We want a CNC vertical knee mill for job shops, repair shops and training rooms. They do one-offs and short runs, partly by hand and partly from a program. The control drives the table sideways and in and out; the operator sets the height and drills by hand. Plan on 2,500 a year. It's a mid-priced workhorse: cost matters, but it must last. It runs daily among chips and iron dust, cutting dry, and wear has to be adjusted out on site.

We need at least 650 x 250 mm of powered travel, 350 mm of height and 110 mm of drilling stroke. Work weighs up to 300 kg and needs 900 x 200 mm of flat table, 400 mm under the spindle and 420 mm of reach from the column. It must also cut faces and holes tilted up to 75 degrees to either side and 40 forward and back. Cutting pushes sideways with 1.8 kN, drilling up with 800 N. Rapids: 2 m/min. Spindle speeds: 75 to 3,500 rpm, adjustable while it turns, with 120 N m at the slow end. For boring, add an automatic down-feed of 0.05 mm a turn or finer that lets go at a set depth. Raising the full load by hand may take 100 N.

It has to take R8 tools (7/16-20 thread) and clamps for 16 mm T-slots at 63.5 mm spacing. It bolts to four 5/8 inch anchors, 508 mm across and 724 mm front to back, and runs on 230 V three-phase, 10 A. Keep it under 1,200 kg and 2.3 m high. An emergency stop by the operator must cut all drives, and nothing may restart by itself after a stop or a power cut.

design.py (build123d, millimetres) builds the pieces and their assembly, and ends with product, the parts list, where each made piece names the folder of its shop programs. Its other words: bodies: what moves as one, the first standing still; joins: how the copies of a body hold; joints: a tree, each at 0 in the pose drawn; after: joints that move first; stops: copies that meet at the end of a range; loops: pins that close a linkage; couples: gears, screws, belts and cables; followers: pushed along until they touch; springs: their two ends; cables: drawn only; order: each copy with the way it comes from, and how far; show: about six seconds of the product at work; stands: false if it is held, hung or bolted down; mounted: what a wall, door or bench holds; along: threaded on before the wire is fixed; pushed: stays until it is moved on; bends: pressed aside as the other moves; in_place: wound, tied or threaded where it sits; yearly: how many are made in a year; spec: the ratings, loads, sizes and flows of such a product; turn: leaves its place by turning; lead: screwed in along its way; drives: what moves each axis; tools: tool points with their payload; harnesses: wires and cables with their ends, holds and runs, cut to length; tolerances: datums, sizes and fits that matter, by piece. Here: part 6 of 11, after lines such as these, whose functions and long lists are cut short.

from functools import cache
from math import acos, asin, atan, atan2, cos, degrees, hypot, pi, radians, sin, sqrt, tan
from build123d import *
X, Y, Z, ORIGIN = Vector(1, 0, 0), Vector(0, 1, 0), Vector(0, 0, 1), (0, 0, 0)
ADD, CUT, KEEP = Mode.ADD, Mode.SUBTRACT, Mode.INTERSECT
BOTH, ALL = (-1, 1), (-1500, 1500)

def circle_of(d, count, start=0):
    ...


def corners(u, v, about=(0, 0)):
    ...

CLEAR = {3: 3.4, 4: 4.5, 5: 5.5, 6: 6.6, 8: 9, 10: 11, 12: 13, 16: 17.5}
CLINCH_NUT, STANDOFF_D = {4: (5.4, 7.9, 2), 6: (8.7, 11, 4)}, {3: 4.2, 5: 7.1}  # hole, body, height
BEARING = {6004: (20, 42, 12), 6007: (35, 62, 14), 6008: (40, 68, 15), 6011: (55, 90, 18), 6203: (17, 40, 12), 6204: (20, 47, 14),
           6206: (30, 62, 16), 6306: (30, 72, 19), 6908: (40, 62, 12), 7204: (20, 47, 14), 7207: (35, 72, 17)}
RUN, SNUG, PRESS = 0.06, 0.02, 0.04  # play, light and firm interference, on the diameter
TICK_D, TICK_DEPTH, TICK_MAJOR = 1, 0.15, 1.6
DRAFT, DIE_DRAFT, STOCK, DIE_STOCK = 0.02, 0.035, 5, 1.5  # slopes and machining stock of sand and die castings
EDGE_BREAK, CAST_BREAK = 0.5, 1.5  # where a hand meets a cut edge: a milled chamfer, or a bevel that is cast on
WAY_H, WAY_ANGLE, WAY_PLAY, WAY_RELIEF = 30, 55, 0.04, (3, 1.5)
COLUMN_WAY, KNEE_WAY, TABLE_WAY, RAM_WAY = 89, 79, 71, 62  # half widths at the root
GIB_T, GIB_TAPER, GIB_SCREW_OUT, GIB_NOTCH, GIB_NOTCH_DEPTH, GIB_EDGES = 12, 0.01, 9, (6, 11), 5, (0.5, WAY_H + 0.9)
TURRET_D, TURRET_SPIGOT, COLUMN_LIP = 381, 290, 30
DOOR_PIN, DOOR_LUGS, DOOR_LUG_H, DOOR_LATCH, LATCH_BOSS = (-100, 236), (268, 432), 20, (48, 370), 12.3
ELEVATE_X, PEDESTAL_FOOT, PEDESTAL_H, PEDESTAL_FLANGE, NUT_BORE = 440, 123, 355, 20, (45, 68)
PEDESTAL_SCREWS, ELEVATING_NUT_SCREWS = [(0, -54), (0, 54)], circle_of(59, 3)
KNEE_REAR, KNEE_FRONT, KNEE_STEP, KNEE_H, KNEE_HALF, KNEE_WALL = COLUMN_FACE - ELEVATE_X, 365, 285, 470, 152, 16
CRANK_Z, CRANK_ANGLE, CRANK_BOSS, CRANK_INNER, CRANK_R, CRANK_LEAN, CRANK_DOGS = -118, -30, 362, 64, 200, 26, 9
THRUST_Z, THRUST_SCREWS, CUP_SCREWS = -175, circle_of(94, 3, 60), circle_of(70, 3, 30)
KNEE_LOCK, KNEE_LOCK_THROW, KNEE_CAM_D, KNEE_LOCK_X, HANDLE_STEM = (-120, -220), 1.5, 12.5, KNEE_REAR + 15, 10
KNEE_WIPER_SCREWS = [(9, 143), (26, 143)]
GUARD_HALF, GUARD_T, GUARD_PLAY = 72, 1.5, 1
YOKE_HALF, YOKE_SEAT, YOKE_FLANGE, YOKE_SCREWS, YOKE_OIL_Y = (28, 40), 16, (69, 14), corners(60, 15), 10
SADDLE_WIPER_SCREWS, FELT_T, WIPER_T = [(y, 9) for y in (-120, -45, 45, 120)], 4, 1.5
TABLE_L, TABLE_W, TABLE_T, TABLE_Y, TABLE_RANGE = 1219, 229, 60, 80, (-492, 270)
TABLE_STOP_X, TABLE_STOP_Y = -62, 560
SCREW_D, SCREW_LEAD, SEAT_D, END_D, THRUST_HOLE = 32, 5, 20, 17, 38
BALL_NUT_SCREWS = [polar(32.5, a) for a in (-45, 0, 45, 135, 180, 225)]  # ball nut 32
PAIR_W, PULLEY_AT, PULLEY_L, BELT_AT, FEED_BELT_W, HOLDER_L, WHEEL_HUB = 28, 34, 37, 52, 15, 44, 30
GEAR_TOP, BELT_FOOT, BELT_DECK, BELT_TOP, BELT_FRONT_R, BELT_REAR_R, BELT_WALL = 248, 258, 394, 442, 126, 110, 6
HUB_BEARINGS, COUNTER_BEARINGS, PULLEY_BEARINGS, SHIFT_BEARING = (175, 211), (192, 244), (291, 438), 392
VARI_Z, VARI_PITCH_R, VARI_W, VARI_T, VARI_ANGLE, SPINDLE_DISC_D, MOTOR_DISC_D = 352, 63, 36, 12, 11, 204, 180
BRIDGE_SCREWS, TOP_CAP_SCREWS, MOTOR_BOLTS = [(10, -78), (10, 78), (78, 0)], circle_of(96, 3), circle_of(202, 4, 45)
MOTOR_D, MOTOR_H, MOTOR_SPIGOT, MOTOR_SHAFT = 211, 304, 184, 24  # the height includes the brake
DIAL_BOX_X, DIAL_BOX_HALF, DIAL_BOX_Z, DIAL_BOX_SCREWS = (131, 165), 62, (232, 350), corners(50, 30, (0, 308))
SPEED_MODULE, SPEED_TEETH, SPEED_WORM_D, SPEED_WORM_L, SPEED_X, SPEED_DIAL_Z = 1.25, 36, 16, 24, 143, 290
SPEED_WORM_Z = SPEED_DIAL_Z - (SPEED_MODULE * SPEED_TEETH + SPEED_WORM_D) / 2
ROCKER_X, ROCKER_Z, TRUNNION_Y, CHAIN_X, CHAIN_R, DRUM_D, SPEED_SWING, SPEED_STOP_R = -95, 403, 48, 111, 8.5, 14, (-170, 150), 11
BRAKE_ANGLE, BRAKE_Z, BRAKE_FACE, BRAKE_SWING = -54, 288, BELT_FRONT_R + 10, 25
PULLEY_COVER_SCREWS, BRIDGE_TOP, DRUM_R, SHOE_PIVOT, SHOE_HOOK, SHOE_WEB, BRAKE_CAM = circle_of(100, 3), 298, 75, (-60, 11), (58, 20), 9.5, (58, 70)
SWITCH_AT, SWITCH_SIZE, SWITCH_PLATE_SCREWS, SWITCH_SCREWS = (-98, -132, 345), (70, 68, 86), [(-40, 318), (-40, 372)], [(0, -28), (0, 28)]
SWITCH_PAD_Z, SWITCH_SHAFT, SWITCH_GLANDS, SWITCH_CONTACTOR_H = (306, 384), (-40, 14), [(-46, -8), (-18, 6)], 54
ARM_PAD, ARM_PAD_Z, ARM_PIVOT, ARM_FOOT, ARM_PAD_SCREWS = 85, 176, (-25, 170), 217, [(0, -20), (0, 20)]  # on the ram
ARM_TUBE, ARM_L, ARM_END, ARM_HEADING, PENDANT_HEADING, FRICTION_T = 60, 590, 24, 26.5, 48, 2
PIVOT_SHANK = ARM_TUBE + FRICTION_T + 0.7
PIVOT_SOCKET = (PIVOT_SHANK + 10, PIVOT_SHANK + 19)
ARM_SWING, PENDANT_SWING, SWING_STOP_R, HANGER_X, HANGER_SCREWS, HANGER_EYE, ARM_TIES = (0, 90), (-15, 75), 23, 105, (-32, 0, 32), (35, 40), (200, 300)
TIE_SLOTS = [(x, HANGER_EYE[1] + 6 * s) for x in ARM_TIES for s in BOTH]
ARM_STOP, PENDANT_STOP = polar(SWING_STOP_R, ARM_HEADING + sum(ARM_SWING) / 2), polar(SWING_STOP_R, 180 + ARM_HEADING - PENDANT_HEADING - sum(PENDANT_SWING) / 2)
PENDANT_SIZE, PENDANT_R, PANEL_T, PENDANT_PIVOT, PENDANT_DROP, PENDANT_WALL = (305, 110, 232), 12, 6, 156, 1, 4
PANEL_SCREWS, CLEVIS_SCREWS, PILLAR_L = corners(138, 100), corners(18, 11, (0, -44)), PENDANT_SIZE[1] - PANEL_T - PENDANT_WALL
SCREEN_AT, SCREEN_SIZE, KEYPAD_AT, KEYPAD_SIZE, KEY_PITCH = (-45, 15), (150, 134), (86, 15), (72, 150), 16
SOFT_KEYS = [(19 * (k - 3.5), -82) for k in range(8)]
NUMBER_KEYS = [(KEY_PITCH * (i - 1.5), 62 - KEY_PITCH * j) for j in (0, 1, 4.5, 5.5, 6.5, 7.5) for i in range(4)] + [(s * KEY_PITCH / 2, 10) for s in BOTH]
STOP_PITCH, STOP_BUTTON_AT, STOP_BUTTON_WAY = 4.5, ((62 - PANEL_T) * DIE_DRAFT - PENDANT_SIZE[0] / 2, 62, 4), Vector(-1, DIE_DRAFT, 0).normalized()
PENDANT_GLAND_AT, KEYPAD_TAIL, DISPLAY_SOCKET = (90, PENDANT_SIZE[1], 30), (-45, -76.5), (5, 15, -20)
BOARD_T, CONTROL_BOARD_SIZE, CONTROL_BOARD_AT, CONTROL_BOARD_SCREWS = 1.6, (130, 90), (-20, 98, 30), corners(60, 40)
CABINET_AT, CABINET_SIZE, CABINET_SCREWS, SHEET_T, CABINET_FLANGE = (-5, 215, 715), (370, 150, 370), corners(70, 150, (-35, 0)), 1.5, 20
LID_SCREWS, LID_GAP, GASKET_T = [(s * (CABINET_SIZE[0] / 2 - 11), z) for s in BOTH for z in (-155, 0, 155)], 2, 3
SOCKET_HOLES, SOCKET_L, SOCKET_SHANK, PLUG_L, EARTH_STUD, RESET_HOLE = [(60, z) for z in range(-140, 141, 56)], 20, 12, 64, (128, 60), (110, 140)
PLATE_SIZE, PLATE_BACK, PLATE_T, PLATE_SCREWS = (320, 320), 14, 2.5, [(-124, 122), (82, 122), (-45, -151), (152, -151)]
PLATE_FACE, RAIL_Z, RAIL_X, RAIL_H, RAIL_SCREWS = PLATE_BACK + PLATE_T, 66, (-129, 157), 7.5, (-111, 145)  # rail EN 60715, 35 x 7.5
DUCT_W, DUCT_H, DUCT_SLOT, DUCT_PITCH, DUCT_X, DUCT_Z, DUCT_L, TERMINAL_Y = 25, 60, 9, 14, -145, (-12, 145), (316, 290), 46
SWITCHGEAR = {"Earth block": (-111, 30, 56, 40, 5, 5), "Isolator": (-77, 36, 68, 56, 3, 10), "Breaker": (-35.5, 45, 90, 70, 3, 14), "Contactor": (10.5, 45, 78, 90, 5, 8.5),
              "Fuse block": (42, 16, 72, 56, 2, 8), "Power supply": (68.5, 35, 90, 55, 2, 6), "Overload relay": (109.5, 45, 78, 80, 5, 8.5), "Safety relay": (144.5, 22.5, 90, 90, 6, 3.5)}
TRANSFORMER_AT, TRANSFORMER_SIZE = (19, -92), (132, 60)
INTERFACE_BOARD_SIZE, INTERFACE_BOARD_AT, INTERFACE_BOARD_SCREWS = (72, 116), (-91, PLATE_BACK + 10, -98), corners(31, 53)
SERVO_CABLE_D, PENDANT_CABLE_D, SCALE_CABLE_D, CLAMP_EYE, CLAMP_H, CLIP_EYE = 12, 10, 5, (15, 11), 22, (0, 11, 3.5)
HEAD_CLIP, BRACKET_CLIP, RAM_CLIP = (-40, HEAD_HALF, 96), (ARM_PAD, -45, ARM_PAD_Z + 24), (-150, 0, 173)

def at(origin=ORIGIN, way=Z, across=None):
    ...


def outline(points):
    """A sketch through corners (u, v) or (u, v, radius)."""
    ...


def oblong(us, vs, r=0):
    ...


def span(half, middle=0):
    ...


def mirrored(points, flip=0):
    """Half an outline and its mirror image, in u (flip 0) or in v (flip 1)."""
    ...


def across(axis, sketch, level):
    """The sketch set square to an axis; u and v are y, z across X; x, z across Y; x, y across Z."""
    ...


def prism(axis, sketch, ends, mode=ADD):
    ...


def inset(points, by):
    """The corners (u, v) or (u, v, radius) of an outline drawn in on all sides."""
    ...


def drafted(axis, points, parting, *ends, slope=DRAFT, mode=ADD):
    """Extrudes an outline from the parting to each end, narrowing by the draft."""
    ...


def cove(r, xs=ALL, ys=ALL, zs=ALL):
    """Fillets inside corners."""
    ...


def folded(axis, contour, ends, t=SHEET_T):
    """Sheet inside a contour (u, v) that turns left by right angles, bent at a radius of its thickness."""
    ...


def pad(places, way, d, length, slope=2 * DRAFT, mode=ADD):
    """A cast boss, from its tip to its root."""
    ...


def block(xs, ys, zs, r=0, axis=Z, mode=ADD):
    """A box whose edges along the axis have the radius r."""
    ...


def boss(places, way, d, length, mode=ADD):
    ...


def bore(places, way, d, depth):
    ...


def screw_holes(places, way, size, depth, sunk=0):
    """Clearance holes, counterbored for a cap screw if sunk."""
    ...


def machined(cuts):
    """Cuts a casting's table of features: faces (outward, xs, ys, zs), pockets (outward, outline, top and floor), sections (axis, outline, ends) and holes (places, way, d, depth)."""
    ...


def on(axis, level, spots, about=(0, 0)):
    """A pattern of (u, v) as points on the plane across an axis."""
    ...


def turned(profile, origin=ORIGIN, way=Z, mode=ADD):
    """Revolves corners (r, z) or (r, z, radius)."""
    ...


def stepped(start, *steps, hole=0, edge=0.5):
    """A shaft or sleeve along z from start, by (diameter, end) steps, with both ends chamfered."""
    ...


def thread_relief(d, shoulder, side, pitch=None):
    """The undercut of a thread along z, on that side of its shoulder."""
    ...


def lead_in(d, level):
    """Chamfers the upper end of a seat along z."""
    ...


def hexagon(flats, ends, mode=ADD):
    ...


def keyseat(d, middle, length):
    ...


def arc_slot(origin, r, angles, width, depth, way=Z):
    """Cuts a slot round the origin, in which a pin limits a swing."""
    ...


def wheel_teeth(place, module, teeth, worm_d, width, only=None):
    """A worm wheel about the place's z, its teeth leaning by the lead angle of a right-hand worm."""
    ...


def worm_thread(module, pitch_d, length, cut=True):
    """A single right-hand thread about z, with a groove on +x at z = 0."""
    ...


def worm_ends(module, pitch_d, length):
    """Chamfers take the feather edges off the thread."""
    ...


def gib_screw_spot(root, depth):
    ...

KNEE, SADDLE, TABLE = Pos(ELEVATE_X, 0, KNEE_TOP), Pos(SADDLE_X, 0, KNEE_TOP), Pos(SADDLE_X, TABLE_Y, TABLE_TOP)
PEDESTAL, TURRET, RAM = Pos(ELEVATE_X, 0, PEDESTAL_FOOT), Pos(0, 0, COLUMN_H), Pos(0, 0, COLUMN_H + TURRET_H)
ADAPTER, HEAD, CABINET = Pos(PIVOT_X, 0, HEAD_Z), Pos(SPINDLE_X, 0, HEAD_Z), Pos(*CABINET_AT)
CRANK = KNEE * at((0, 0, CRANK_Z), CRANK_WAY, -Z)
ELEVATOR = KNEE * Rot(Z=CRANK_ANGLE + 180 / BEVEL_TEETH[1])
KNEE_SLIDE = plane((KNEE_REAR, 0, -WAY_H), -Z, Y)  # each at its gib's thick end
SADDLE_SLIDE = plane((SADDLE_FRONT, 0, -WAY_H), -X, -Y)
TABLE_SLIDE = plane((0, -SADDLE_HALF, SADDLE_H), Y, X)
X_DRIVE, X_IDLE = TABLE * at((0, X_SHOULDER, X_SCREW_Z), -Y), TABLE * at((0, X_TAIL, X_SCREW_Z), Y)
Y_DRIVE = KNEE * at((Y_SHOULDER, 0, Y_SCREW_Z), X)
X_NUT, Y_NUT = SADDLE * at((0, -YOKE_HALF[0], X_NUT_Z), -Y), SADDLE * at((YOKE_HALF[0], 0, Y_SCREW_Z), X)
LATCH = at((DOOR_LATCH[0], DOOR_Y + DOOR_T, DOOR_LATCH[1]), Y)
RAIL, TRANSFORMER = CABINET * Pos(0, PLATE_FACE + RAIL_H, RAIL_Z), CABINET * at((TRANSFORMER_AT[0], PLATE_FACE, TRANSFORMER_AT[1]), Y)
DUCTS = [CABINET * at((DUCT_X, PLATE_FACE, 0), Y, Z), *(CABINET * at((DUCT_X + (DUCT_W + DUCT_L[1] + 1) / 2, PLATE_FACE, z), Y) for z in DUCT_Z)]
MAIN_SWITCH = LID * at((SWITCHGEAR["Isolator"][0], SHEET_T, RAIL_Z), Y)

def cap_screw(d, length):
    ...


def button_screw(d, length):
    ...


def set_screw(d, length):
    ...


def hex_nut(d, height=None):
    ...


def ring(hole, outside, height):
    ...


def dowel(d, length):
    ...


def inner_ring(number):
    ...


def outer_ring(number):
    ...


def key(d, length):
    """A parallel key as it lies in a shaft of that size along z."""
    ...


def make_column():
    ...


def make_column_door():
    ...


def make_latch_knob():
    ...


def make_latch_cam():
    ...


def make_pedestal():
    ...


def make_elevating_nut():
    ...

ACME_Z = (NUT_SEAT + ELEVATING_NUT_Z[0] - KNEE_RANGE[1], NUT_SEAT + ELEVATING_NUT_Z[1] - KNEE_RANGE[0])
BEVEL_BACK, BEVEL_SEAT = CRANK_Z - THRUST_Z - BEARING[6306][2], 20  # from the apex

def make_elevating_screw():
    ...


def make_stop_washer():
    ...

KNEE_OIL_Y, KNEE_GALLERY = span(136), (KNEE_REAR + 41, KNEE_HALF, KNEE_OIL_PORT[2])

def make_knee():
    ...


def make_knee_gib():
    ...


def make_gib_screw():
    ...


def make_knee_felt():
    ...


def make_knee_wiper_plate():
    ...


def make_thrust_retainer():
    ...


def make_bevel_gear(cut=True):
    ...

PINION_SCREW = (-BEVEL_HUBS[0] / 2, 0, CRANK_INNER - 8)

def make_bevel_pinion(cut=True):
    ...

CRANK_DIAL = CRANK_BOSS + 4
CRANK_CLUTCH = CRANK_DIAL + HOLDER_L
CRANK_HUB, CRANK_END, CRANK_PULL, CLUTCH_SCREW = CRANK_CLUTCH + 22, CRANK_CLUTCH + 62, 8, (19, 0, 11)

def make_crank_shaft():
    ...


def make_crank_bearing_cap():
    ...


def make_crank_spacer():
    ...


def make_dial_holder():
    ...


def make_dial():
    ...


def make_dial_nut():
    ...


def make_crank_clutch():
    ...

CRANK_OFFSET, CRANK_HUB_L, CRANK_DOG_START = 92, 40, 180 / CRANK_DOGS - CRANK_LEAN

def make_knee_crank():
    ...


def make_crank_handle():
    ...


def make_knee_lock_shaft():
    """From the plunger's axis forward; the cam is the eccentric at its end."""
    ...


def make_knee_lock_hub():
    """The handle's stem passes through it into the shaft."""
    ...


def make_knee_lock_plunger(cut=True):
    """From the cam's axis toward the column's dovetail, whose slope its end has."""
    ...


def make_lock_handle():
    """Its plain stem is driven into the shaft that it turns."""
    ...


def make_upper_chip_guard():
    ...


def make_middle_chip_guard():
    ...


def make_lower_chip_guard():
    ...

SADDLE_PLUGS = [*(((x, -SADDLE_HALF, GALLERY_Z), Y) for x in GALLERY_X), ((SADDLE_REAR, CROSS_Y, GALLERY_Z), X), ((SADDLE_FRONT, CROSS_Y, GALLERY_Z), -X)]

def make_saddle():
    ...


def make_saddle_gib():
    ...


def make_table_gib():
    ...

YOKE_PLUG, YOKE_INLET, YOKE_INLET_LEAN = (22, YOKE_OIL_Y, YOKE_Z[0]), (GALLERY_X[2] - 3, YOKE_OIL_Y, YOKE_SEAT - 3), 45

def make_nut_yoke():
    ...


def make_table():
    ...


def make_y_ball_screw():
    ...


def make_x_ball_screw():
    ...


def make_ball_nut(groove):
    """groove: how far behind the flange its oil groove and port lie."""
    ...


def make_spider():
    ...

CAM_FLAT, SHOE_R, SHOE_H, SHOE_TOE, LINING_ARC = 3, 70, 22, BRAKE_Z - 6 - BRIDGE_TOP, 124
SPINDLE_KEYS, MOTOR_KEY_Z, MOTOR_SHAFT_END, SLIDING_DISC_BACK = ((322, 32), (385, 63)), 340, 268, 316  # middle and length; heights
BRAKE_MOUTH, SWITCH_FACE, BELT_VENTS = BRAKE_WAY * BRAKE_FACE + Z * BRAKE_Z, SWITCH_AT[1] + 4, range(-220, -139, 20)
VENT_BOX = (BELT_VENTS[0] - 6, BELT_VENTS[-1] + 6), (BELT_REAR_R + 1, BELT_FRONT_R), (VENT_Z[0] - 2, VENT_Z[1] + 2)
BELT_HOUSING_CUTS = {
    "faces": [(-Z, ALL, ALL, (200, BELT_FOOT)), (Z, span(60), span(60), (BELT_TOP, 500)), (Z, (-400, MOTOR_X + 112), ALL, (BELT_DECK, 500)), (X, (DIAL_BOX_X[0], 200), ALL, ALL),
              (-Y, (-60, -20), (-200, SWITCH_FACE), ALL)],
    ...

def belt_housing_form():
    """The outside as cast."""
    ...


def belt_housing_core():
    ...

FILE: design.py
def make_belt_housing():
    with BuildPart() as p:
        add(belt_housing_form())
        add(belt_housing_core(), mode=CUT)
        machined(BELT_HOUSING_CUTS)
        wall = max((f for f in p.faces() if len(f.inner_wires()) >= len(BELT_VENTS)), key=lambda f: f.normal_at().Y)
        chamfer([edge for mouth in wall.inner_wires() if mouth.center().X < VENT_BOX[0][1] for edge in mouth.edges()], EDGE_BREAK)
        arc_slot((DIAL_BOX_X[0] - 4.5, 0, SPEED_DIAL_Z), SPEED_STOP_R, SPEED_SWING, 3.1, 4.5, X)
    return p.part


def make_top_bearing_cap():
    seat = PULLEY_BEARINGS[1] - BELT_TOP
    with BuildPart() as p:
        turned([(20, seat), (38 - RUN / 2, seat), (38 - RUN / 2, 0), (56, 0), (56, 10, 2), (40, 10), (38, 14, 2), (20, 14)])
        bore((0, 0, seat), Z, BEARING[6007][1] - SNUG, BEARING[6007][2])
        bore((0, 0, seat), Z, 52, BEARING[6007][2] + 1)
        screw_holes(on(Z, 10, TOP_CAP_SCREWS), -Z, 6, 10, 5)
    return p.part


MOTOR_GLAND = (-10, -134, 36)


def make_motor_case():
    """Origin on the flange's seat."""
    r = MOTOR_D / 2
    with BuildPart() as box:
        block((-52, 38), (-170, -60), (48, 148), 34, Y)
        fillet(box.edges().group_by(Axis.Y)[0], 20)
        block((-53, 39), (-128, -122), (47, 149), 35, Y)  # seam of the cover
    with BuildPart() as p:
        turned([(0, -5), (MOTOR_SPIGOT / 2 - 0.03, -5), (MOTOR_SPIGOT / 2 - 0.03, 0), (111, 0), (111, 9), (86, 9, 3), (88, 38, 10), (r, 56, 14), (r, MOTOR_H - 134),
                (r + 9, MOTOR_H - 134), (r + 8, MOTOR_H, 12), (0, MOTOR_H)])  # the cowl covers brake and fan
        add(box.part)
        boss(MOTOR_GLAND, Z, 22, 14)
        revolve(Rot(Z=-28) * (Plane.XZ * outline(oblong((r - 1, r + 1), (62, 136)))), Axis.Z, 56)  # rating plate
        bore((0, 0, -5), Z, 30.1, 205)
        screw_holes(on(Z, 0, MOTOR_BOLTS), Z, 8, 9)
    return p.part


def make_motor_shaft():
    with BuildPart() as p:
        stepped(MOTOR_SHAFT_END - BELT_DECK, (MOTOR_SHAFT, VARI_Z + 35 - BELT_DECK), (30, 200))
        keyseat(MOTOR_SHAFT, MOTOR_KEY_Z - BELT_DECK, 90)
        bore((0, 0, MOTOR_SHAFT_END - BELT_DECK), Z, 8, 19)
    return p.part


DIAL_BACK, SPEED_MOUTH = (DIAL_BOX_X[0], 0, SPEED_DIAL_Z), (SPEED_X, DIAL_BOX_HALF + 4, SPEED_WORM_Z)
SPEED_BORE_L = DIAL_BOX_HALF + 43  # the worm's bore ends in the far wall, where it leaves a flat for the drill of the small journal
DIAL_WINDOWS = [oblong(span(7, s * 32), span(13, SPEED_DIAL_Z + 6), 4) for s in BOTH]


def dial_housing_form():
    """As cast, parted through the worm's axis."""
    (back, face), (low, high) = DIAL_BOX_X, DIAL_BOX_Z
    with BuildPart() as p:
        drafted(X, mirrored([(DIAL_BOX_HALF, low, 34), (DIAL_BOX_HALF, high, 6)]), SPEED_X, back - DIE_STOCK, face, slope=DIE_DRAFT)
        fillet(p.edges().group_by(Axis.X)[-1], 3)
        turned([(0, 2), (12, 1), (12, -46), (0, -46)], SPEED_MOUTH, Y)
        drafted(X, oblong(span(42), (high - 30, high - 8), 2), face, face + 1, slope=0.3)  # caution plate
        pad((face - 6, 0, SPEED_DIAL_Z), -X, 90, face - back, DIE_DRAFT, CUT)
        for half, levels in ((42, (SPEED_DIAL_Z, high - 8)), (DIAL_BOX_HALF - 7, (SPEED_DIAL_Z - 4, high - 20))):
            drafted(X, oblong(span(half), levels, 5), back - DIE_STOCK, face - 6, slope=DIE_DRAFT, mode=CUT)
        cove(1.6, xs=span(0.1, face - 6))
    return p.part


def make_dial_housing():
    back, face = DIAL_BOX_X
    with BuildPart() as p:
        add(dial_housing_form())
        block((0, back), ALL, ALL, mode=CUT)
        for window in DIAL_WINDOWS:
            prism(X, window, DIAL_BOX_X, CUT)
        bore(SPEED_MOUTH, Y, 25, 3)
        bore(DIAL_BACK, X, 10, face - back)
        bore(SPEED_MOUTH, -Y, 19, SPEED_BORE_L)
        bore(SPEED_MOUTH, -Y, 10, DIAL_BOX_HALF + 56)
        bore((SPEED_X, DIAL_BOX_HALF - 8, SPEED_WORM_Z), X, 6, 24)
        screw_holes(on(X, face, DIAL_BOX_SCREWS), -X, 5, face - back, 8)
    return p.part


def speed_drum_shaft():
    back, face = (x - SPEED_X for x in DIAL_BOX_X)
    with BuildPart() as p:
        stepped(CHAIN_X - 6 - SPEED_X, (DRUM_D - RUN, back + 0.05), (28, 12), (16 + PRESS, face - 6.05), (10 - RUN, face + 3))
        lead_in(16 + PRESS, face - 6.05)
    return p.part


def make_speed_drum():
    back = DIAL_BOX_X[0] - SPEED_X
    with BuildPart() as p:
        wheel_teeth(Pos(), SPEED_MODULE, SPEED_TEETH, SPEED_WORM_D, 8)
        add(speed_drum_shaft())
        bore((SPEED_STOP_R, 0, back), Z, 3, 6)
        bore((-DRUM_D / 2, 0, CHAIN_X - SPEED_X), X, 3.2, DRUM_D)
        bore((0, 0, CHAIN_X - SPEED_X), -Z, 4, 6)
    return p.part


SPEED_TICKS, SPEED_TICK_COUNT = (30, 38), 24


def make_speed_dial():
    with BuildPart() as p:
        stepped(0, (88, 3), hole=16, edge=0)
        with BuildSketch(Plane.XY.offset(3)), PolarLocations(sum(SPEED_TICKS) / 2, SPEED_TICK_COUNT):
            SlotCenterToCenter(SPEED_TICKS[1] - SPEED_TICKS[0], TICK_D)
        extrude(amount=-2 * TICK_DEPTH, mode=CUT)
    return p.part


def make_speed_worm(cut=True):
    side = DIAL_BOX_HALF
    with BuildPart() as p:
        worm_thread(SPEED_MODULE, SPEED_WORM_D, SPEED_WORM_L, cut)
        worm_ends(SPEED_MODULE, SPEED_WORM_D, SPEED_WORM_L)
        stepped(-48, (10 - RUN, 36), (19 - RUN, side - 11.1), (14, side - 4.9), (19 - RUN, side + 5), (10, side + 24))
        bore((-6, 0, side + 11), X, 3, 12)
    return p.part


SPEED_HANDLE_AT = (0, -23, 19)

def make_speed_wheel():
    with BuildPart() as p:
        turned([(5, 0), (11, 0), (11, 13, 2), (38, 13, 3), (38, 24, 3), (31, 24), (29, 19), (5, 19)])
        bore((-12, 0, 6), X, 3, 24)
        bore(SPEED_HANDLE_AT, -Z, 6, 6)
    return p.part


def make_speed_handle():
    with BuildPart() as p:
        turned([(0, -7), (2.4, -7), (3, -6.4), (3, 0), (4.5, 0), (6.5, 26, 20), (6, 34, 3), (0, 34)])
        thread_relief(6, 0, -1)
    return p.part


def make_brake_shaft():
    """A set screw's tip in its groove keeps it in."""
    with BuildPart() as p:
        stepped(BRAKE_CAM[0] - BRAKE_FACE, (12 - RUN, -7.6), (8, -2.4), (12 - RUN, 0.05), (24, 20), edge=1)
        for s in BOTH:
            block(span(7), sorted((s * CAM_FLAT, s * 7)), [r - BRAKE_FACE for r in BRAKE_CAM], mode=CUT)
        bore((12, 0, 11), -X, 8, 19)
    return p.part


def make_switch_plate():
    x, _, z = SWITCH_AT
    with BuildPart() as p:
        block((x - 37, 2), span(46, z + 2), (0, 4), 3)
        screw_holes(on(Z, 0, SWITCH_PLATE_SCREWS), Z, 6, 4)
        screw_holes(on(Z, 0, SWITCH_SCREWS, (x, z)), Z, 5, 4)
    return p.part


def make_drum_switch():
    """Origin in the middle of the drum's back; the contactor lies above the drum."""
    length, depth, height = SWITCH_SIZE
    low, top = -height / 2, height / 2 + SWITCH_CONTACTOR_H
    with BuildPart() as p:
        block(span(length / 2), (-depth, 0), (low, top), 8, X)
        block((length / 2 - 4, length / 2), (-depth - 1.5, 0), (low - 1.5, top + 1.5), 8, X)
        boss((length / 2, -depth / 2, top - SWITCH_CONTACTOR_H / 2), X, 22, 8)  # start button
        boss(on(X, -length / 2, SWITCH_GLANDS), -X, 22, 20)
        bore((length / 2, *SWITCH_SHAFT), -X, 8.1, 50)
        bore(on(Y, 0, SWITCH_SCREWS), -Y, 5, 10)
    return p.part


def make_switch_handle():
    with BuildPart() as p:
        turned([(0, -50), (4, -50), (4, 0.1), (13, 0.1), (13, 16, 3), (9, 20), (11, 52, 5), (0, 52)])
        block(span(4), (-22, 0), (2, 16), 3)
    return p.part


# ---------------------------------------------------------------- Pendant and cabinet


ARM_LOCK, PENDANT_LOCK = (ARM_PIVOT[0], ARM_PIVOT[1] + 31, ARM_FOOT - 9), (30, 0, -11)
ARM_SEAT = ARM_FOOT - ARM_PAD_Z


def arm_bracket_form():
    """In the ram's frame; parted on its underside."""
    (x, y), parting = ARM_PIVOT, ARM_PAD_Z - DIE_STOCK
    with BuildPart() as p:
        drafted(Z, [(ARM_PAD - 22, -82, 2), (ARM_PAD + 22, -82, 2), (ARM_PAD + 22, 50, 30), (x + 18, y + 16), (x - 18, y - 16), (ARM_PAD - 22, 30, 30)], parting, BRACKET_CLIP[2], slope=DIE_DRAFT)
        drafted(Z, oblong(span(22, ARM_PAD), (-82, -72), 2), parting, 146, slope=DIE_DRAFT)
        pad((x, y, ARM_FOOT + DIE_STOCK), -Z, 59, ARM_FOOT + DIE_STOCK - parting, DIE_DRAFT)
    return p.part


def make_arm_bracket():
    with BuildPart() as p:
        add(arm_bracket_form())
        block(ALL, span(40), (ARM_PAD_Z - 5, ARM_PAD_Z), mode=CUT)
        block(ALL, ALL, (ARM_FOOT, ARM_FOOT + 5), mode=CUT)
        bore(on(Z, ARM_FOOT, [ARM_STOP], ARM_PIVOT), -Z, 5, 11)
        bore(BRACKET_CLIP, -Z, 4, 12)
        bore((*ARM_PIVOT, ARM_FOOT), -Z, 20, ARM_SEAT)
        bore((*ARM_PIVOT, ARM_PAD_Z), -Z, 34, DIE_STOCK)
        bore(ARM_LOCK, -Y, 6, 28)
        screw_holes(on(Z, BRACKET_CLIP[2], ARM_PAD_SCREWS, (ARM_PAD, 0)), -Z, 12, 24, 12)
    return p.part


ARM_SLOTS = (0, 0, ARM_SWING), (ARM_L, 180, PENDANT_SWING)


def make_pendant_arm():
    with BuildPart() as p:
        block((-ARM_END, ARM_L + ARM_END), span(ARM_TUBE / 2), (0, ARM_TUBE), 6, X)
        block((-ARM_END, ARM_L + ARM_END), span(ARM_TUBE / 2 - 3), (3, ARM_TUBE - 3), 3, X, CUT)
        bore([(0, 0, 0), (ARM_L, 0, 0)], Z, 20.1, ARM_TUBE)
        for x, middle, (low, high) in ARM_SLOTS:
            arc_slot((x, 0, 0), SWING_STOP_R, span((high - low) / 2, middle), 5.2, 3)
        bore([(HANGER_X + x, 0, ARM_TUBE) for x in HANGER_SCREWS], -Z, 4, 3)
        for x, z in TIE_SLOTS:
            block(span(4, x), (0, ARM_TUBE), span(1.5, z), 1.5, Y, CUT)
    return p.part


def make_cable_hanger():
    """Sits on the arm and pinches the pendant's cable against its far side."""
    half, (eye_y, eye_z) = ARM_TUBE / 2, HANGER_EYE
    with BuildPart() as p:
        prism(X, [(-20, ARM_TUBE), (half, ARM_TUBE), (half, eye_z - 10), (half + 16, eye_z - 10, 4), (half + 16, ARM_TUBE + 16, 4), (-20, ARM_TUBE + 16, 2)], span(48))
        block(span(48), (half - 6, 2 * eye_y - half), span(5, eye_z), 4.9, X, CUT)
        for s in BOTH:
            block(sorted((s * 8, s * 60)), (half, ARM_TUBE), (0, 2 * ARM_TUBE), mode=CUT)
        screw_holes([(x, 0, ARM_TUBE) for x in HANGER_SCREWS], Z, 4, 16)
    return p.part


@cache
def make_tube_plug():
    with BuildPart() as p:
        block(span(ARM_TUBE / 2), span(ARM_TUBE / 2), (0, 3), 6)
        block(span(ARM_TUBE / 2 - 3), span(ARM_TUBE / 2 - 3), (-12, 0), 3)
        block(span(ARM_TUBE / 2 - 5), span(ARM_TUBE / 2 - 5), (-12, 0), 2, mode=CUT)
    return p.part


@cache
def make_arm_pivot():
    """A shoulder screw; it presses the arm on its friction washer through a spring washer."""
    with BuildPart() as p:
        stepped(-15, (16, 0), (20, PIVOT_SHANK), (36, PIVOT_SHANK + 19), edge=1.5)
        thread_relief(16, 0, -1)
        hexagon(12, PIVOT_SOCKET, CUT)
        bore((0, 0, PIVOT_SOCKET[1]), -Z, 12, 12)
    return p.part


def make_arm_post():
    """It carries the arm's moment: its shank passes through the bracket's whole boss, and a nut draws a washer against its shoulder."""
    with BuildPart() as p:
        stepped(-ARM_SEAT - 21, (16, -ARM_SEAT), (20 - SNUG, PIVOT_SHANK), (36, PIVOT_SOCKET[1]), edge=1.5)
        thread_relief(16, -ARM_SEAT, -1)
        hexagon(12, PIVOT_SOCKET, CUT)
        bore((0, 0, PIVOT_SOCKET[1]), -Z, 12, 12)
    return p.part


def make_pendant_bracket():
    back = PENDANT_SIZE[1] - PENDANT_PIVOT
    with BuildPart() as p:
        prism(X, [(back, -FRICTION_T), (back, -64), (back + 8, -64), (back + 8, -18, 6), (28, -18), (28, -FRICTION_T)], span(30))
        bore(ORIGIN, -Z, 16, 20)
        bore((*PENDANT_STOP, -FRICTION_T), -Z, 5, 10)
        bore(PENDANT_LOCK, -X, 6, 26)
        bore(on(Y, back, CLEVIS_SCREWS), Y, 6, 8)
    return p.part


CONTROL_BOARD_POSTS, CLEVIS_HOLES = on(Y, CONTROL_BOARD_AT[1], CONTROL_BOARD_SCREWS, CONTROL_BOARD_AT[::2]), on(Y, PENDANT_SIZE[1], CLEVIS_SCREWS, (0, PENDANT_DROP))


def pendant_form():
    """As cast, parted on the rim."""
    (width, depth, height), floor = PENDANT_SIZE, PENDANT_SIZE[1] - PENDANT_WALL
    rim = oblong(span(width / 2), span(height / 2), PENDANT_R)
    with BuildPart() as room:
        drafted(Y, inset(rim, PENDANT_WALL), PANEL_T, floor, slope=DIE_DRAFT)
        fillet(room.edges().group_by(Axis.Y)[-1], 2)
        pad(CONTROL_BOARD_POSTS, Y, 7, floor - CONTROL_BOARD_AT[1], mode=CUT)
    with BuildPart() as p:
        drafted(Y, rim, PANEL_T, depth, slope=DIE_DRAFT)
        fillet(p.edges().group_by(Axis.Y)[-1], 4)
        add(room.part, mode=CUT)
    return p.part


SOUND_HOLES, SOUND_HOLE_D = on(Y, PENDANT_SIZE[1], [(0, 0), *circle_of(14, 6)], (-100, 50)), 3  # for the key click


def make_pendant_case():
    with BuildPart() as p:
        add(pendant_form())
        screw_holes(on(Y, PENDANT_SIZE[1], PANEL_SCREWS), -Y, 4, PENDANT_WALL)
        bore(CONTROL_BOARD_POSTS, Y, 3, 8)
        screw_holes(CLEVIS_HOLES, -Y, 6, PENDANT_WALL)
        bore(Vector(STOP_BUTTON_AT) + STOP_BUTTON_WAY, -STOP_BUTTON_WAY, 22.5, PENDANT_WALL + 2)  # 22 hole
        bore(PENDANT_GLAND_AT, -Y, 16.3, PENDANT_WALL)
        bore(SOUND_HOLES, -Y, SOUND_HOLE_D, PENDANT_WALL)
    return p.part


DISPLAY_SCREWS = corners(SCREEN_SIZE[0] / 2 + 9, SCREEN_SIZE[1] / 2 - 8, SCREEN_AT)


def make_pendant_panel():
    """The face looks along z."""
    width, _, height = PENDANT_SIZE
    with BuildPart() as p:
        block(span(width / 2), span(height / 2), (-PANEL_T, 0), PENDANT_R)
        fillet(p.edges().group_by(Axis.Z)[-1], 2)
        block(span(SCREEN_SIZE[0] / 2, SCREEN_AT[0]), span(SCREEN_SIZE[1] / 2, SCREEN_AT[1]), (-PANEL_T, 0), 3, mode=CUT)
        block(span(9, KEYPAD_TAIL[0]), span(1.5, KEYPAD_TAIL[1]), (-PANEL_T, 0), 1.5, mode=CUT)
        bore(on(Z, -PANEL_T, PANEL_SCREWS), Z, 4, 5)
        bore(on(Z, -PANEL_T, DISPLAY_SCREWS), Z, 3, 5)
    return p.part


def make_hex_spacer():
    with BuildPart() as p:
        hexagon(7, (0, PILLAR_L))
        stepped(-4, (4, 0))
        bore((0, 0, PILLAR_L), -Z, 4, 10)
    return p.part


def make_panel_overlay():
    """One foil: the screen's frame and the fields round the keys."""
    (sx, sy), (sw, sh) = SCREEN_AT, SCREEN_SIZE
    with BuildPart() as p:
        block(span(sw / 2 + 6, sx), (sy - sh / 2 - 28, sy + sh / 2 + 6), (0, 1), 4)
        block(span(KEYPAD_SIZE[0] / 2, KEYPAD_AT[0]), span(KEYPAD_SIZE[1] / 2, KEYPAD_AT[1]), (0, 1), 4)
        block((sx, KEYPAD_AT[0]), span(3, sy + sh / 2 + 3), (0, 1))
        block(span(sw / 2, sx), span(sh / 2, sy), (0, 1), 3, mode=CUT)
        with Locations(*KEYS):
            Box(12.4, 12.4, 4, mode=CUT)
    return p.part


KEYS = on(Z, 0, SOFT_KEYS, SCREEN_AT) + on(Z, 0, NUMBER_KEYS, KEYPAD_AT)


@cache
def make_key_cap():
    with BuildPart() as p:
        block(span(6), span(6), (0, 2.5), 1.5)
    return p.part


def make_display():
    (sx, sy), (sw, sh) = SCREEN_AT, SCREEN_SIZE
    with BuildPart() as p:
        block(span(sw / 2 + 14, sx), span(sh / 2 + 4, sy), (-2, 0), 2)
        block(span(sw / 2 - 0.5, sx), span(sh / 2 - 0.5, sy), (-14, 4), 3)
        block(span(7.5, DISPLAY_SOCKET[0]), span(4, DISPLAY_SOCKET[1]), (DISPLAY_SOCKET[2], -14))
        block(span(6.3, DISPLAY_SOCKET[0]), span(3, DISPLAY_SOCKET[1]), (DISPLAY_SOCKET[2], -14.5), mode=CUT)
        screw_holes(on(Z, 0, DISPLAY_SCREWS), -Z, 3, 2)
    return p.part


def make_stop_button():
    with BuildPart() as p:  # 22 device
        turned([(0, -42), (10, -42), (10, -14), (11, -14), (11, 0), (15, 0), (15, 8), (9, 8), (9, 16), (20, 16), (20, 26, 6), (0, 29)])
        bore([(STOP_PITCH * (k - 1.5), 0, -42) for k in range(4)], Z, 3, 6)
    return p.part


def bare_board(size, screws):
    with BuildPart() as p:
        block(span(size[0] / 2), span(size[1] / 2), (0, BOARD_T))
        bore(on(Z, 0, screws), Z, 3.2, BOARD_T)
    return p.part


def make_control_board():
    return bare_board(CONTROL_BOARD_SIZE, CONTROL_BOARD_SCREWS)


def make_interface_board():
    return bare_board(INTERFACE_BOARD_SIZE, INTERFACE_BOARD_SCREWS)


CABINET_RIM = oblong(span(CABINET_SIZE[0] / 2), (0, CABINET_SIZE[1]), 2 * SHEET_T)


def make_cabinet(cut=True):
    """Back and sides, with the flanges for the lid."""
    width, depth, height = CABINET_SIZE
    with BuildPart() as p:
        folded(Z, mirrored([(CABINET_FLANGE - width / 2, depth), (-width / 2, depth), (-width / 2, 0)]), span(height / 2))
        if cut:
            rims = [across(Z, CABINET_RIM, z).outer_wire() for z in span(height / 2)]
            chamfer([edge for edge in p.edges() if any(rim.distance_to(edge @ 0.5) < 0.01 for rim in rims)], EDGE_BREAK)
        bore(on(Y, depth, LID_SCREWS), -Y, CLINCH_NUT[4][0], SHEET_T)
        screw_holes(on(Y, 0, CABINET_SCREWS), Y, 8, SHEET_T)
        bore(on(Y, 0, PLATE_SCREWS), Y, STANDOFF_D[5], SHEET_T)
        bore(on(X, -width / 2, SOCKET_HOLES), X, 20.3, SHEET_T)
        bore((width / 2, *EARTH_STUD), -X, 5, SHEET_T)
        bore((width / 2, *RESET_HOLE), -X, 22.5, SHEET_T)  # 22 hole
    return p.part


@cache
def make_cabinet_end():
    """The roof, and upside down the floor: three flanges lap inside the cabinet, the fourth lies flush with the lid's flanges."""
    half, depth, relief = CABINET_SIZE[0] / 2 - SHEET_T, CABINET_SIZE[1], 2 * SHEET_T + 1
    with BuildPart() as p:
        folded(Y, mirrored([(half, -CABINET_FLANGE), (half, 0)]), (SHEET_T + relief, depth - relief))
        folded(X, [(depth / 2, 0), (SHEET_T, 0), (SHEET_T, -CABINET_FLANGE)], span(half - relief))
        folded(X, [(depth, -CABINET_FLANGE), (depth, 0), (depth / 2, 0)], span(CABINET_SIZE[0] / 2 - CABINET_FLANGE - 0.3))
    return p.part


def make_cabinet_lid():
    """Its inside lies on y = 0; the rim reaches back round the cabinet."""
    wide, high, relief = CABINET_SIZE[0] / 2 + 3, CABINET_SIZE[2] / 2 + 3, 2 * SHEET_T + 1
    with BuildPart() as p:
        folded(Z, mirrored([(wide, -11), (wide, SHEET_T)]), span(high - relief))
        folded(X, mirrored([(-11, -high), (SHEET_T, -high)], 1), span(wide - relief))
        screw_holes(on(Y, 0, LID_SCREWS), Y, 4, SHEET_T)
        bore((SWITCHGEAR["Isolator"][0], 0, RAIL_Z), Y, 22.5, SHEET_T)  # 22 hole
    return p.part


def make_lid_gasket():
    wide, high = CABINET_SIZE[0] / 2, CABINET_SIZE[2] / 2
    with BuildPart() as p:
        block(span(wide - 3), span(high - 3), (0, GASKET_T), 3)
        block(span(wide - CABINET_FLANGE + 1), span(high - CABINET_FLANGE + 1), (0, GASKET_T), 3, mode=CUT)
        bore(on(Z, 0, LID_SCREWS), Z, 5, GASKET_T)
    return p.part


def duct_screws(length):
    return [(s * (length / 2 - 30), 0, 2) for s in BOTH]


DUCT_SCREWS = [duct * Pos(s) for duct, k in zip(DUCTS, (0, 1, 1)) for s in duct_screws(DUCT_L[k])]
PLATE_THREADS = on(Y, PLATE_FACE, [*((x, RAIL_Z) for x in RAIL_SCREWS), *(tuple(s.position - CABINET.position)[::2] for s in DUCT_SCREWS)])


def make_mounting_plate(tapped=True):
    with BuildPart() as p:
        block(span(PLATE_SIZE[0] / 2), (PLATE_BACK, PLATE_FACE), span(PLATE_SIZE[1] / 2), 4, Y)
        screw_holes(on(Y, PLATE_BACK, PLATE_SCREWS), Y, 5, PLATE_T)
        bore(on(Y, PLATE_BACK, [TRANSFORMER_AT]), Y, CLINCH_NUT[6][0], PLATE_T)
        bore(on(Y, PLATE_BACK, INTERFACE_BOARD_SCREWS, INTERFACE_BOARD_AT[::2]), Y, STANDOFF_D[3], PLATE_T)
        if tapped:
            bore(PLATE_THREADS, -Y, 4, PLATE_T)
    return p.part


def make_din_rail():
    with BuildPart() as p:
        prism(X, mirrored([(-RAIL_H, 13.5), (-1, 13.5), (-1, 17.5), (0, 17.5), (0, 12.5), (1 - RAIL_H, 12.5)], 1), RAIL_X)
        screw_holes([(x, -RAIL_H, 0) for x in RAIL_SCREWS], Y, 4, 1)
    return p.part


def terminals(name, side):
    """The wire entries in the top (1) or the bottom (-1) of a device on the rail."""
    _, _, height, _, poles, pitch = SWITCHGEAR[name]
    return [((k - (poles - 1) / 2) * pitch, TERMINAL_Y - PLATE_FACE - RAIL_H, side * height / 2) for k in range(poles)]


def switchgear(name):
    """Origin on the rail's face; its spring clip grips the rail's edges."""
    _, width, height, depth, _, pitch = SWITCHGEAR[name]
    with BuildPart() as p:
        prism(X, mirrored([(0, 17.5), (-5, 17.5), (-5, height / 2), (depth - 10, height / 2, 2), (depth - 10, height / 4), (depth, height / 4, 2)], 1), span(width / 2))
        for s in BOTH:
            bore(terminals(name, s), Z * -s, min(pitch - 1, 6), 4)
            bore([(x, depth - 10, z - s * 8) for x, _, z in terminals(name, s)], -Y, min(pitch - 1, 6), 3)
        if name == "Isolator":
            bore((0, depth, 0), -Y, 8.1, 20)
        if name == "Breaker":
            block(span(4), (depth, depth + 10), span(14), 3, Y)
    return p.part


def make_isolator_shaft():
    """From the lid's face inward; its square end slides into the knob."""
    with BuildPart() as p:
        stepped(RAIL.position.Y + SWITCHGEAR["Isolator"][3] - 20 - MAIN_SWITCH.position.Y, (8, -14))
        block(span(2.5), span(2.5), (-14, 4))
    return p.part


def make_isolator_plate():
    with BuildPart() as p:  # 22 device
        block(span(32), span(32), (0, 6), 5)
        boss(ORIGIN, -Z, 22, 10)
        bore((0, 0, 6), -Z, 14.1, 16)
    return p.part


def make_isolator_knob():
    with BuildPart() as p:
        stepped(-13, (18, -10.1), (14, 6.1), (50, 12))
        block(span(25), span(6), (12, 30), 5)
        bore((14, -6, 21), Y, 8, 12)
        block(span(2.5), span(2.5), (-13, 4.2), mode=CUT)
    return p.part


def make_reset_button():
    with BuildPart() as p:  # 22 device
        stepped(-22, (18, -12), (22, 0), (28, 4), (19, 6))
    return p.part


def make_transformer():
    """A toroid with a potted centre."""
    d, height = TRANSFORMER_SIZE
    with BuildPart() as p:
        turned([(CLEAR[6] / 2, 0), (d / 2, 0, 14), (d / 2, height, 14), (22, height, 8), (22, height - 10), (CLEAR[6] / 2, height - 10)])
    return p.part


@cache
def wiring_duct(length, mouths=()):
    """Along x, slotted at both sides; at the mouths the fingers on +y are broken out."""
    half = DUCT_W / 2
    with BuildPart() as p:
        prism(X, mirrored([(half, 0), (half, DUCT_H - 1.5), (half - 2.5, DUCT_H - 1.5), (half - 2.5, DUCT_H - 3.5), (half - 1.5, DUCT_H - 3.5), (half - 1.5, 2)]), span(length / 2))
        with Locations((0, 0, 12)), GridLocations(DUCT_PITCH, 1, (length - DUCT_SLOT) // DUCT_PITCH, 1):
            Box(DUCT_SLOT, DUCT_W, DUCT_H, align=(Align.CENTER, Align.CENTER, Align.MIN), mode=CUT)
        for x in mouths:
            block(span(half + 1, x), (0, half), (12, DUCT_H), mode=CUT)
        screw_holes(duct_screws(length), -Z, 4, 2)
    return p.part


@cache
def duct_cover(length):
    half = DUCT_W / 2
    with BuildPart() as p:
        prism(X, [(u, v + DUCT_H) for u, v in mirrored([(half, 0), (half, -1.5), (half - 2.5, -1.5), (half - 2.5, -3.5), (half - 2, -3.5), (half - 3.5, -6), (half - 3.5, -1.5)])], span(length / 2))
    return p.part


@cache
def make_panel_socket():
    with BuildPart() as p:
        stepped(-SOCKET_SHANK, (20, 0), (28, 3), (23, SOCKET_L))
    return p.part


@cache
def make_cable_plug():
    """In its socket's frame."""
    with BuildPart() as p:
        stepped(8, (28, 30), (25, 66), (21, SOCKET_L + PLUG_L), edge=1)
        bore(ORIGIN, Z, 23, SOCKET_L)
    return p.part


def lock_nut(d, flats, height):
    with BuildPart() as p:
        hexagon(flats, (0, height))
        bore(ORIGIN, Z, d, height)
    return p.part


@cache
def make_socket_nut():
    return lock_nut(20, 24, 4)


def make_gland_nut():
    return lock_nut(16, 22, 5)


def make_cable_gland():
    with BuildPart() as p:
        hexagon(19, (0, 3.5))
        turned([(0, -10), (8, -10), (8, 0), (7.6, 0), (7.6, 5.5), (10.6, 5.5), (10.6, 19), (7.6, 25), (0, 25)])
        bore((0, 0, -10), Z, PENDANT_CABLE_D, 35)
    return p.part


@cache
def make_twin_clamp():
    """The cables run along x."""
    with BuildPart() as p:
        prism(X, mirrored([(25, 0), (25, CLAMP_H, 10)]), span(10))
        bore([(-10, s * CLAMP_EYE[0], CLAMP_EYE[1]) for s in BOTH], X, SERVO_CABLE_D, 20)
        screw_holes(ORIGIN, Z, 6, CLAMP_H)
    return p.part


@cache
def make_cable_clip():
    with BuildPart() as p:
        block(span(5), (-5, CLIP_EYE[1]), (0, 2))
        boss((-5, *CLIP_EYE[1:]), X, SCALE_CABLE_D + 1.8, 10)
        bore((-5, *CLIP_EYE[1:]), X, SCALE_CABLE_D, 10)
        screw_holes(ORIGIN, Z, 4, 2)
    return p.part


def make_tie_mount():
    with BuildPart() as p:
        block(span(9.5), span(9.5), (0, 1.5), 2)
        block(span(4), span(2.5), (1.5, 4.5))
        block(span(2.5), span(2.5), (1.5, 3.3), mode=CUT)
    return p.part


if __name__ == "__main__":
    assembly = Compound(children=[
        # Column
        make_column(),  # Column-1
        *[Pos(*DOOR_PIN, z) * dowel(8, 40) for z in DOOR_LUGS],  # Dowel 8x40
        TURRET * Pos(Z=-COLUMN_LIP) * make_spider(),  # Spider-1
        Pos(*DOOR_PIN, 0) * make_column_door(),  # Column door-1
        LATCH * make_latch_knob(),  # Latch knob-1
        LATCH * Pos(Z=-13) * ring(13, 24, 0.5),  # Wave washer M12-1
        LATCH * Pos(Z=-16) * make_latch_cam(),  # Latch cam-1
        LATCH * at((0, 0, -16), -Z) * button_screw(5, 10),  # Button screw M5x10-1
        PEDESTAL * make_pedestal(),  # Pedestal-1
        *[PEDESTAL * at(s, Z) * cap_screw(10, 40) for s in on(Z, PEDESTAL_FLANGE, PEDESTAL_SCREWS)],  # Cap screw M10x40
        ELEVATOR * Pos(Z=THRUST_Z) * make_elevating_screw(),  # Elevating screw-1
        PEDESTAL * Pos(Z=PEDESTAL_H) * make_elevating_nut(),  # Elevating nut-1
        ELEVATOR * at((0, 0, THRUST_Z + ACME_Z[0]), -Z) * make_stop_washer(),  # Stop washer-1
        ELEVATOR * at((0, 0, THRUST_Z + ACME_Z[0] - 4), -Z) * cap_screw(8, 20),  # Cap screw M8x20-1
        *[PEDESTAL * at(s, Z) * cap_screw(6, 20) for s in on(Z, PEDESTAL_H + 5.5, ELEVATING_NUT_SCREWS)],  # Cap screw M6x20
        # Knee
        KNEE * make_knee(),  # Knee-1
        KNEE * at(Vector(KNEE_GALLERY) - Y * 0.5, Y) * set_screw(6, 5),  # Set screw M6x5-1
        KNEE * Pos(Z=THRUST_Z) * inner_ring(6306),  # Bearing 6306 inner ring-1
        KNEE * Pos(Z=THRUST_Z) * outer_ring(6306),  # Bearing 6306 outer ring-1
        KNEE * Pos(Z=THRUST_Z - 6) * make_thrust_retainer(),  # Thrust retainer-1
        *[KNEE * at(s, -Z) * cap_screw(6, 20) for s in on(Z, THRUST_Z - 6, THRUST_SCREWS)],  # Cap screw M6x20
        CRANK * Pos(Z=CRANK_INNER) * inner_ring(6004),  # Bearing 6004 inner ring-1
        CRANK * Pos(Z=CRANK_INNER) * outer_ring(6004),  # Bearing 6004 outer ring-1
        KNEE * KNEE_SLIDE.location * make_knee_gib(),  # Knee gib-1
        KNEE * KNEE_SLIDE.location * Pos(*gib_screw_spot(COLUMN_WAY, GIB_NOTCH[0])) * make_gib_screw(),  # Gib screw-1
        *[KNEE * at((KNEE_REAR, 0, FELT_T / 2 - WAY_H), Z * s) * make_knee_felt() for s in BOTH],  # Knee felt
        *[KNEE * at((KNEE_REAR, 0, FELT_T + WIPER_T / 2 - WAY_H), Z * s) * make_knee_wiper_plate() for s in BOTH],  # Knee wiper plate
        *[KNEE * Pos(KNEE_REAR + x, s * y, FELT_T + WIPER_T - WAY_H) * button_screw(5, 16) for x, y in KNEE_WIPER_SCREWS for s in BOTH],  # Button screw M5x16
        ELEVATOR * Pos(Z=CRANK_Z - BEVEL_SEAT - 9.5) * key(22, 16),  # Key 6x6x16-1
        ELEVATOR * at((0, 0, CRANK_Z), -Z) * make_bevel_gear(),  # Bevel gear-1
        KNEE * Pos(Z=CRANK_Z - BEVEL_SEAT) * ring(13, 37, 3),  # Wide washer M12-1
        KNEE * Pos(Z=CRANK_Z - BEVEL_SEAT + 3) * hex_nut(12, 6),  # Thin nut M12-1
        CRANK * make_bevel_pinion(),  # Bevel pinion-1
        CRANK * make_crank_shaft(),  # Crank shaft-1
        CRANK * Pos(Z=50) * Pos(X=-1) * key(17, 20),  # Key 5x5x20-1
        CRANK * at(PINION_SCREW, -X) * set_screw(6, 6),  # Set screw M6x6-1
        CRANK * Pos(Z=CRANK_BOSS - BEARING[6204][2]) * inner_ring(6204),  # Bearing 6204 inner ring-1
        CRANK * Pos(Z=CRANK_BOSS - BEARING[6204][2]) * outer_ring(6204),  # Bearing 6204 outer ring-1
        CRANK * Pos(Z=CRANK_BOSS) * make_crank_bearing_cap(),  # Crank bearing cap-1
        *[CRANK * at(s, Z) * cap_screw(5, 16) for s in on(Z, CRANK_BOSS + 4.5, CUP_SCREWS)],  # Cap screw M5x16
        CRANK * Pos(Z=CRANK_BOSS) * make_crank_spacer(),  # Crank spacer-1
        CRANK * Pos(Z=CRANK_DIAL + HOLDER_L / 2) * key(17, 20),  # Key 5x5x20-7
        CRANK * Pos(Z=CRANK_DIAL) * make_dial_holder(),  # Dial holder-1
        CRANK * Pos(Z=CRANK_DIAL + 8) * make_dial(),  # Dial-1
        CRANK * Pos(Z=CRANK_DIAL + 26) * make_dial_nut(),  # Dial nut-1
        CRANK * Pos(Z=CRANK_CLUTCH + 11) * key(17, 20),  # Key 5x5x20-2
        CRANK * Pos(Z=CRANK_CLUTCH) * make_crank_clutch(),  # Crank clutch-1
        CRANK * at((END_D / 2 + 10, 0, CRANK_CLUTCH + CLUTCH_SCREW[2]), X) * set_screw(6, 8),  # Set screw M6x8-2
        CRANK * Pos(Z=CRANK_HUB) * Rot(Z=CRANK_LEAN) * make_knee_crank(),  # Knee crank-1
        CRANK * Pos(Z=CRANK_END) * ring(8.4, 24, 2),  # Wide washer M8-1
        CRANK * Pos(Z=CRANK_END + 2) * button_screw(8, 16),  # Button screw M8x16-1
        CRANK * Rot(Z=CRANK_LEAN) * Pos(CRANK_R, 0, CRANK_HUB + CRANK_OFFSET) * make_crank_handle(),  # Crank handle-1
        KNEE * at((KNEE_LOCK_X, *KNEE_LOCK), Y) * make_knee_lock_plunger(),  # Knee lock plunger-1
        KNEE * at((KNEE_LOCK_X, -KNEE_HALF, KNEE_LOCK[1]), Y) * ring(0, 20 + PRESS, 4),  # Core plug-1
        KNEE * at((KNEE_LOCK_X, *KNEE_LOCK), X) * make_knee_lock_shaft(),  # Knee lock shaft-1
        KNEE * at((KNEE_LOCK_X, *KNEE_LOCK), X) * make_knee_lock_hub(),  # Knee lock hub-1
        KNEE * at((KNEE_STEP - 12, KNEE_LOCK[0] - 13.8, KNEE_LOCK[1]), -Y) * set_screw(6, 8),  # Set screw M6x8-1
        KNEE * at((KNEE_STEP + 28, *KNEE_LOCK), Y) * make_lock_handle(),  # Lock handle-1
        # Saddle and table
        SADDLE * Pos(Z=-3 * GUARD_T) * make_lower_chip_guard(),  # Lower chip guard-1
        SADDLE * Pos(Z=-2 * GUARD_T) * make_middle_chip_guard(),  # Middle chip guard-1
        SADDLE * Pos(Z=-GUARD_T) * make_upper_chip_guard(),  # Upper chip guard-1
        SADDLE * make_saddle(),  # Saddle-1
        *[SADDLE * at(Vector(s) + way * 0.5, -way) * set_screw(6, 5) for s, way in (*SADDLE_PLUGS, (YOKE_PLUG, Z))],  # Set screw M6x5
        SADDLE * SADDLE_SLIDE.location * make_saddle_gib(),  # Saddle gib-1
        SADDLE * SADDLE_SLIDE.location * Pos(*gib_screw_spot(KNEE_WAY, GIB_NOTCH[0])) * make_gib_screw(),  # Gib screw-2
        SADDLE * make_nut_yoke(),  # Nut yoke-1
        *[SADDLE * at(s, Z) * cap_screw(8, 20) for s in on(Z, YOKE_SEAT + 6, YOKE_SCREWS)],  # Cap screw M8x20
        Y_DRIVE * make_y_ball_screw(),  # Y ball screw-1
        Y_NUT * make_ball_nut(YOKE_HALF[0] - YOKE_PLUG[0]),  # Y ball nut-1
        *[Y_NUT * at(s, Z) * cap_screw(8, 25) for s in on(Z, 12, BALL_NUT_SCREWS)],  # Cap screw M8x25
        X_DRIVE * make_x_ball_screw(),  # X ball screw-1
        X_NUT * make_ball_nut(YOKE_HALF[0] + YOKE_OIL_Y),  # X ball nut-1
        *[X_NUT * at(s, Z) * cap_screw(8, 25) for s in on(Z, 12, BALL_NUT_SCREWS)],  # Cap screw M8x25
        TABLE * make_table(),  # Table-1
        SADDLE * TABLE_SLIDE.location * make_table_gib(),  # Table gib-1
        SADDLE * TABLE_SLIDE.location * Pos(*gib_screw_spot(TABLE_WAY, GIB_NOTCH[0])) * make_gib_screw(),  # Gib screw-3
        *[TABLE * at((TABLE_STOP_X, s * TABLE_STOP_Y, -TABLE_T - WAY_H), -Z) * cap_screw(8, 16) for s in BOTH],  # Cap screw M8x16
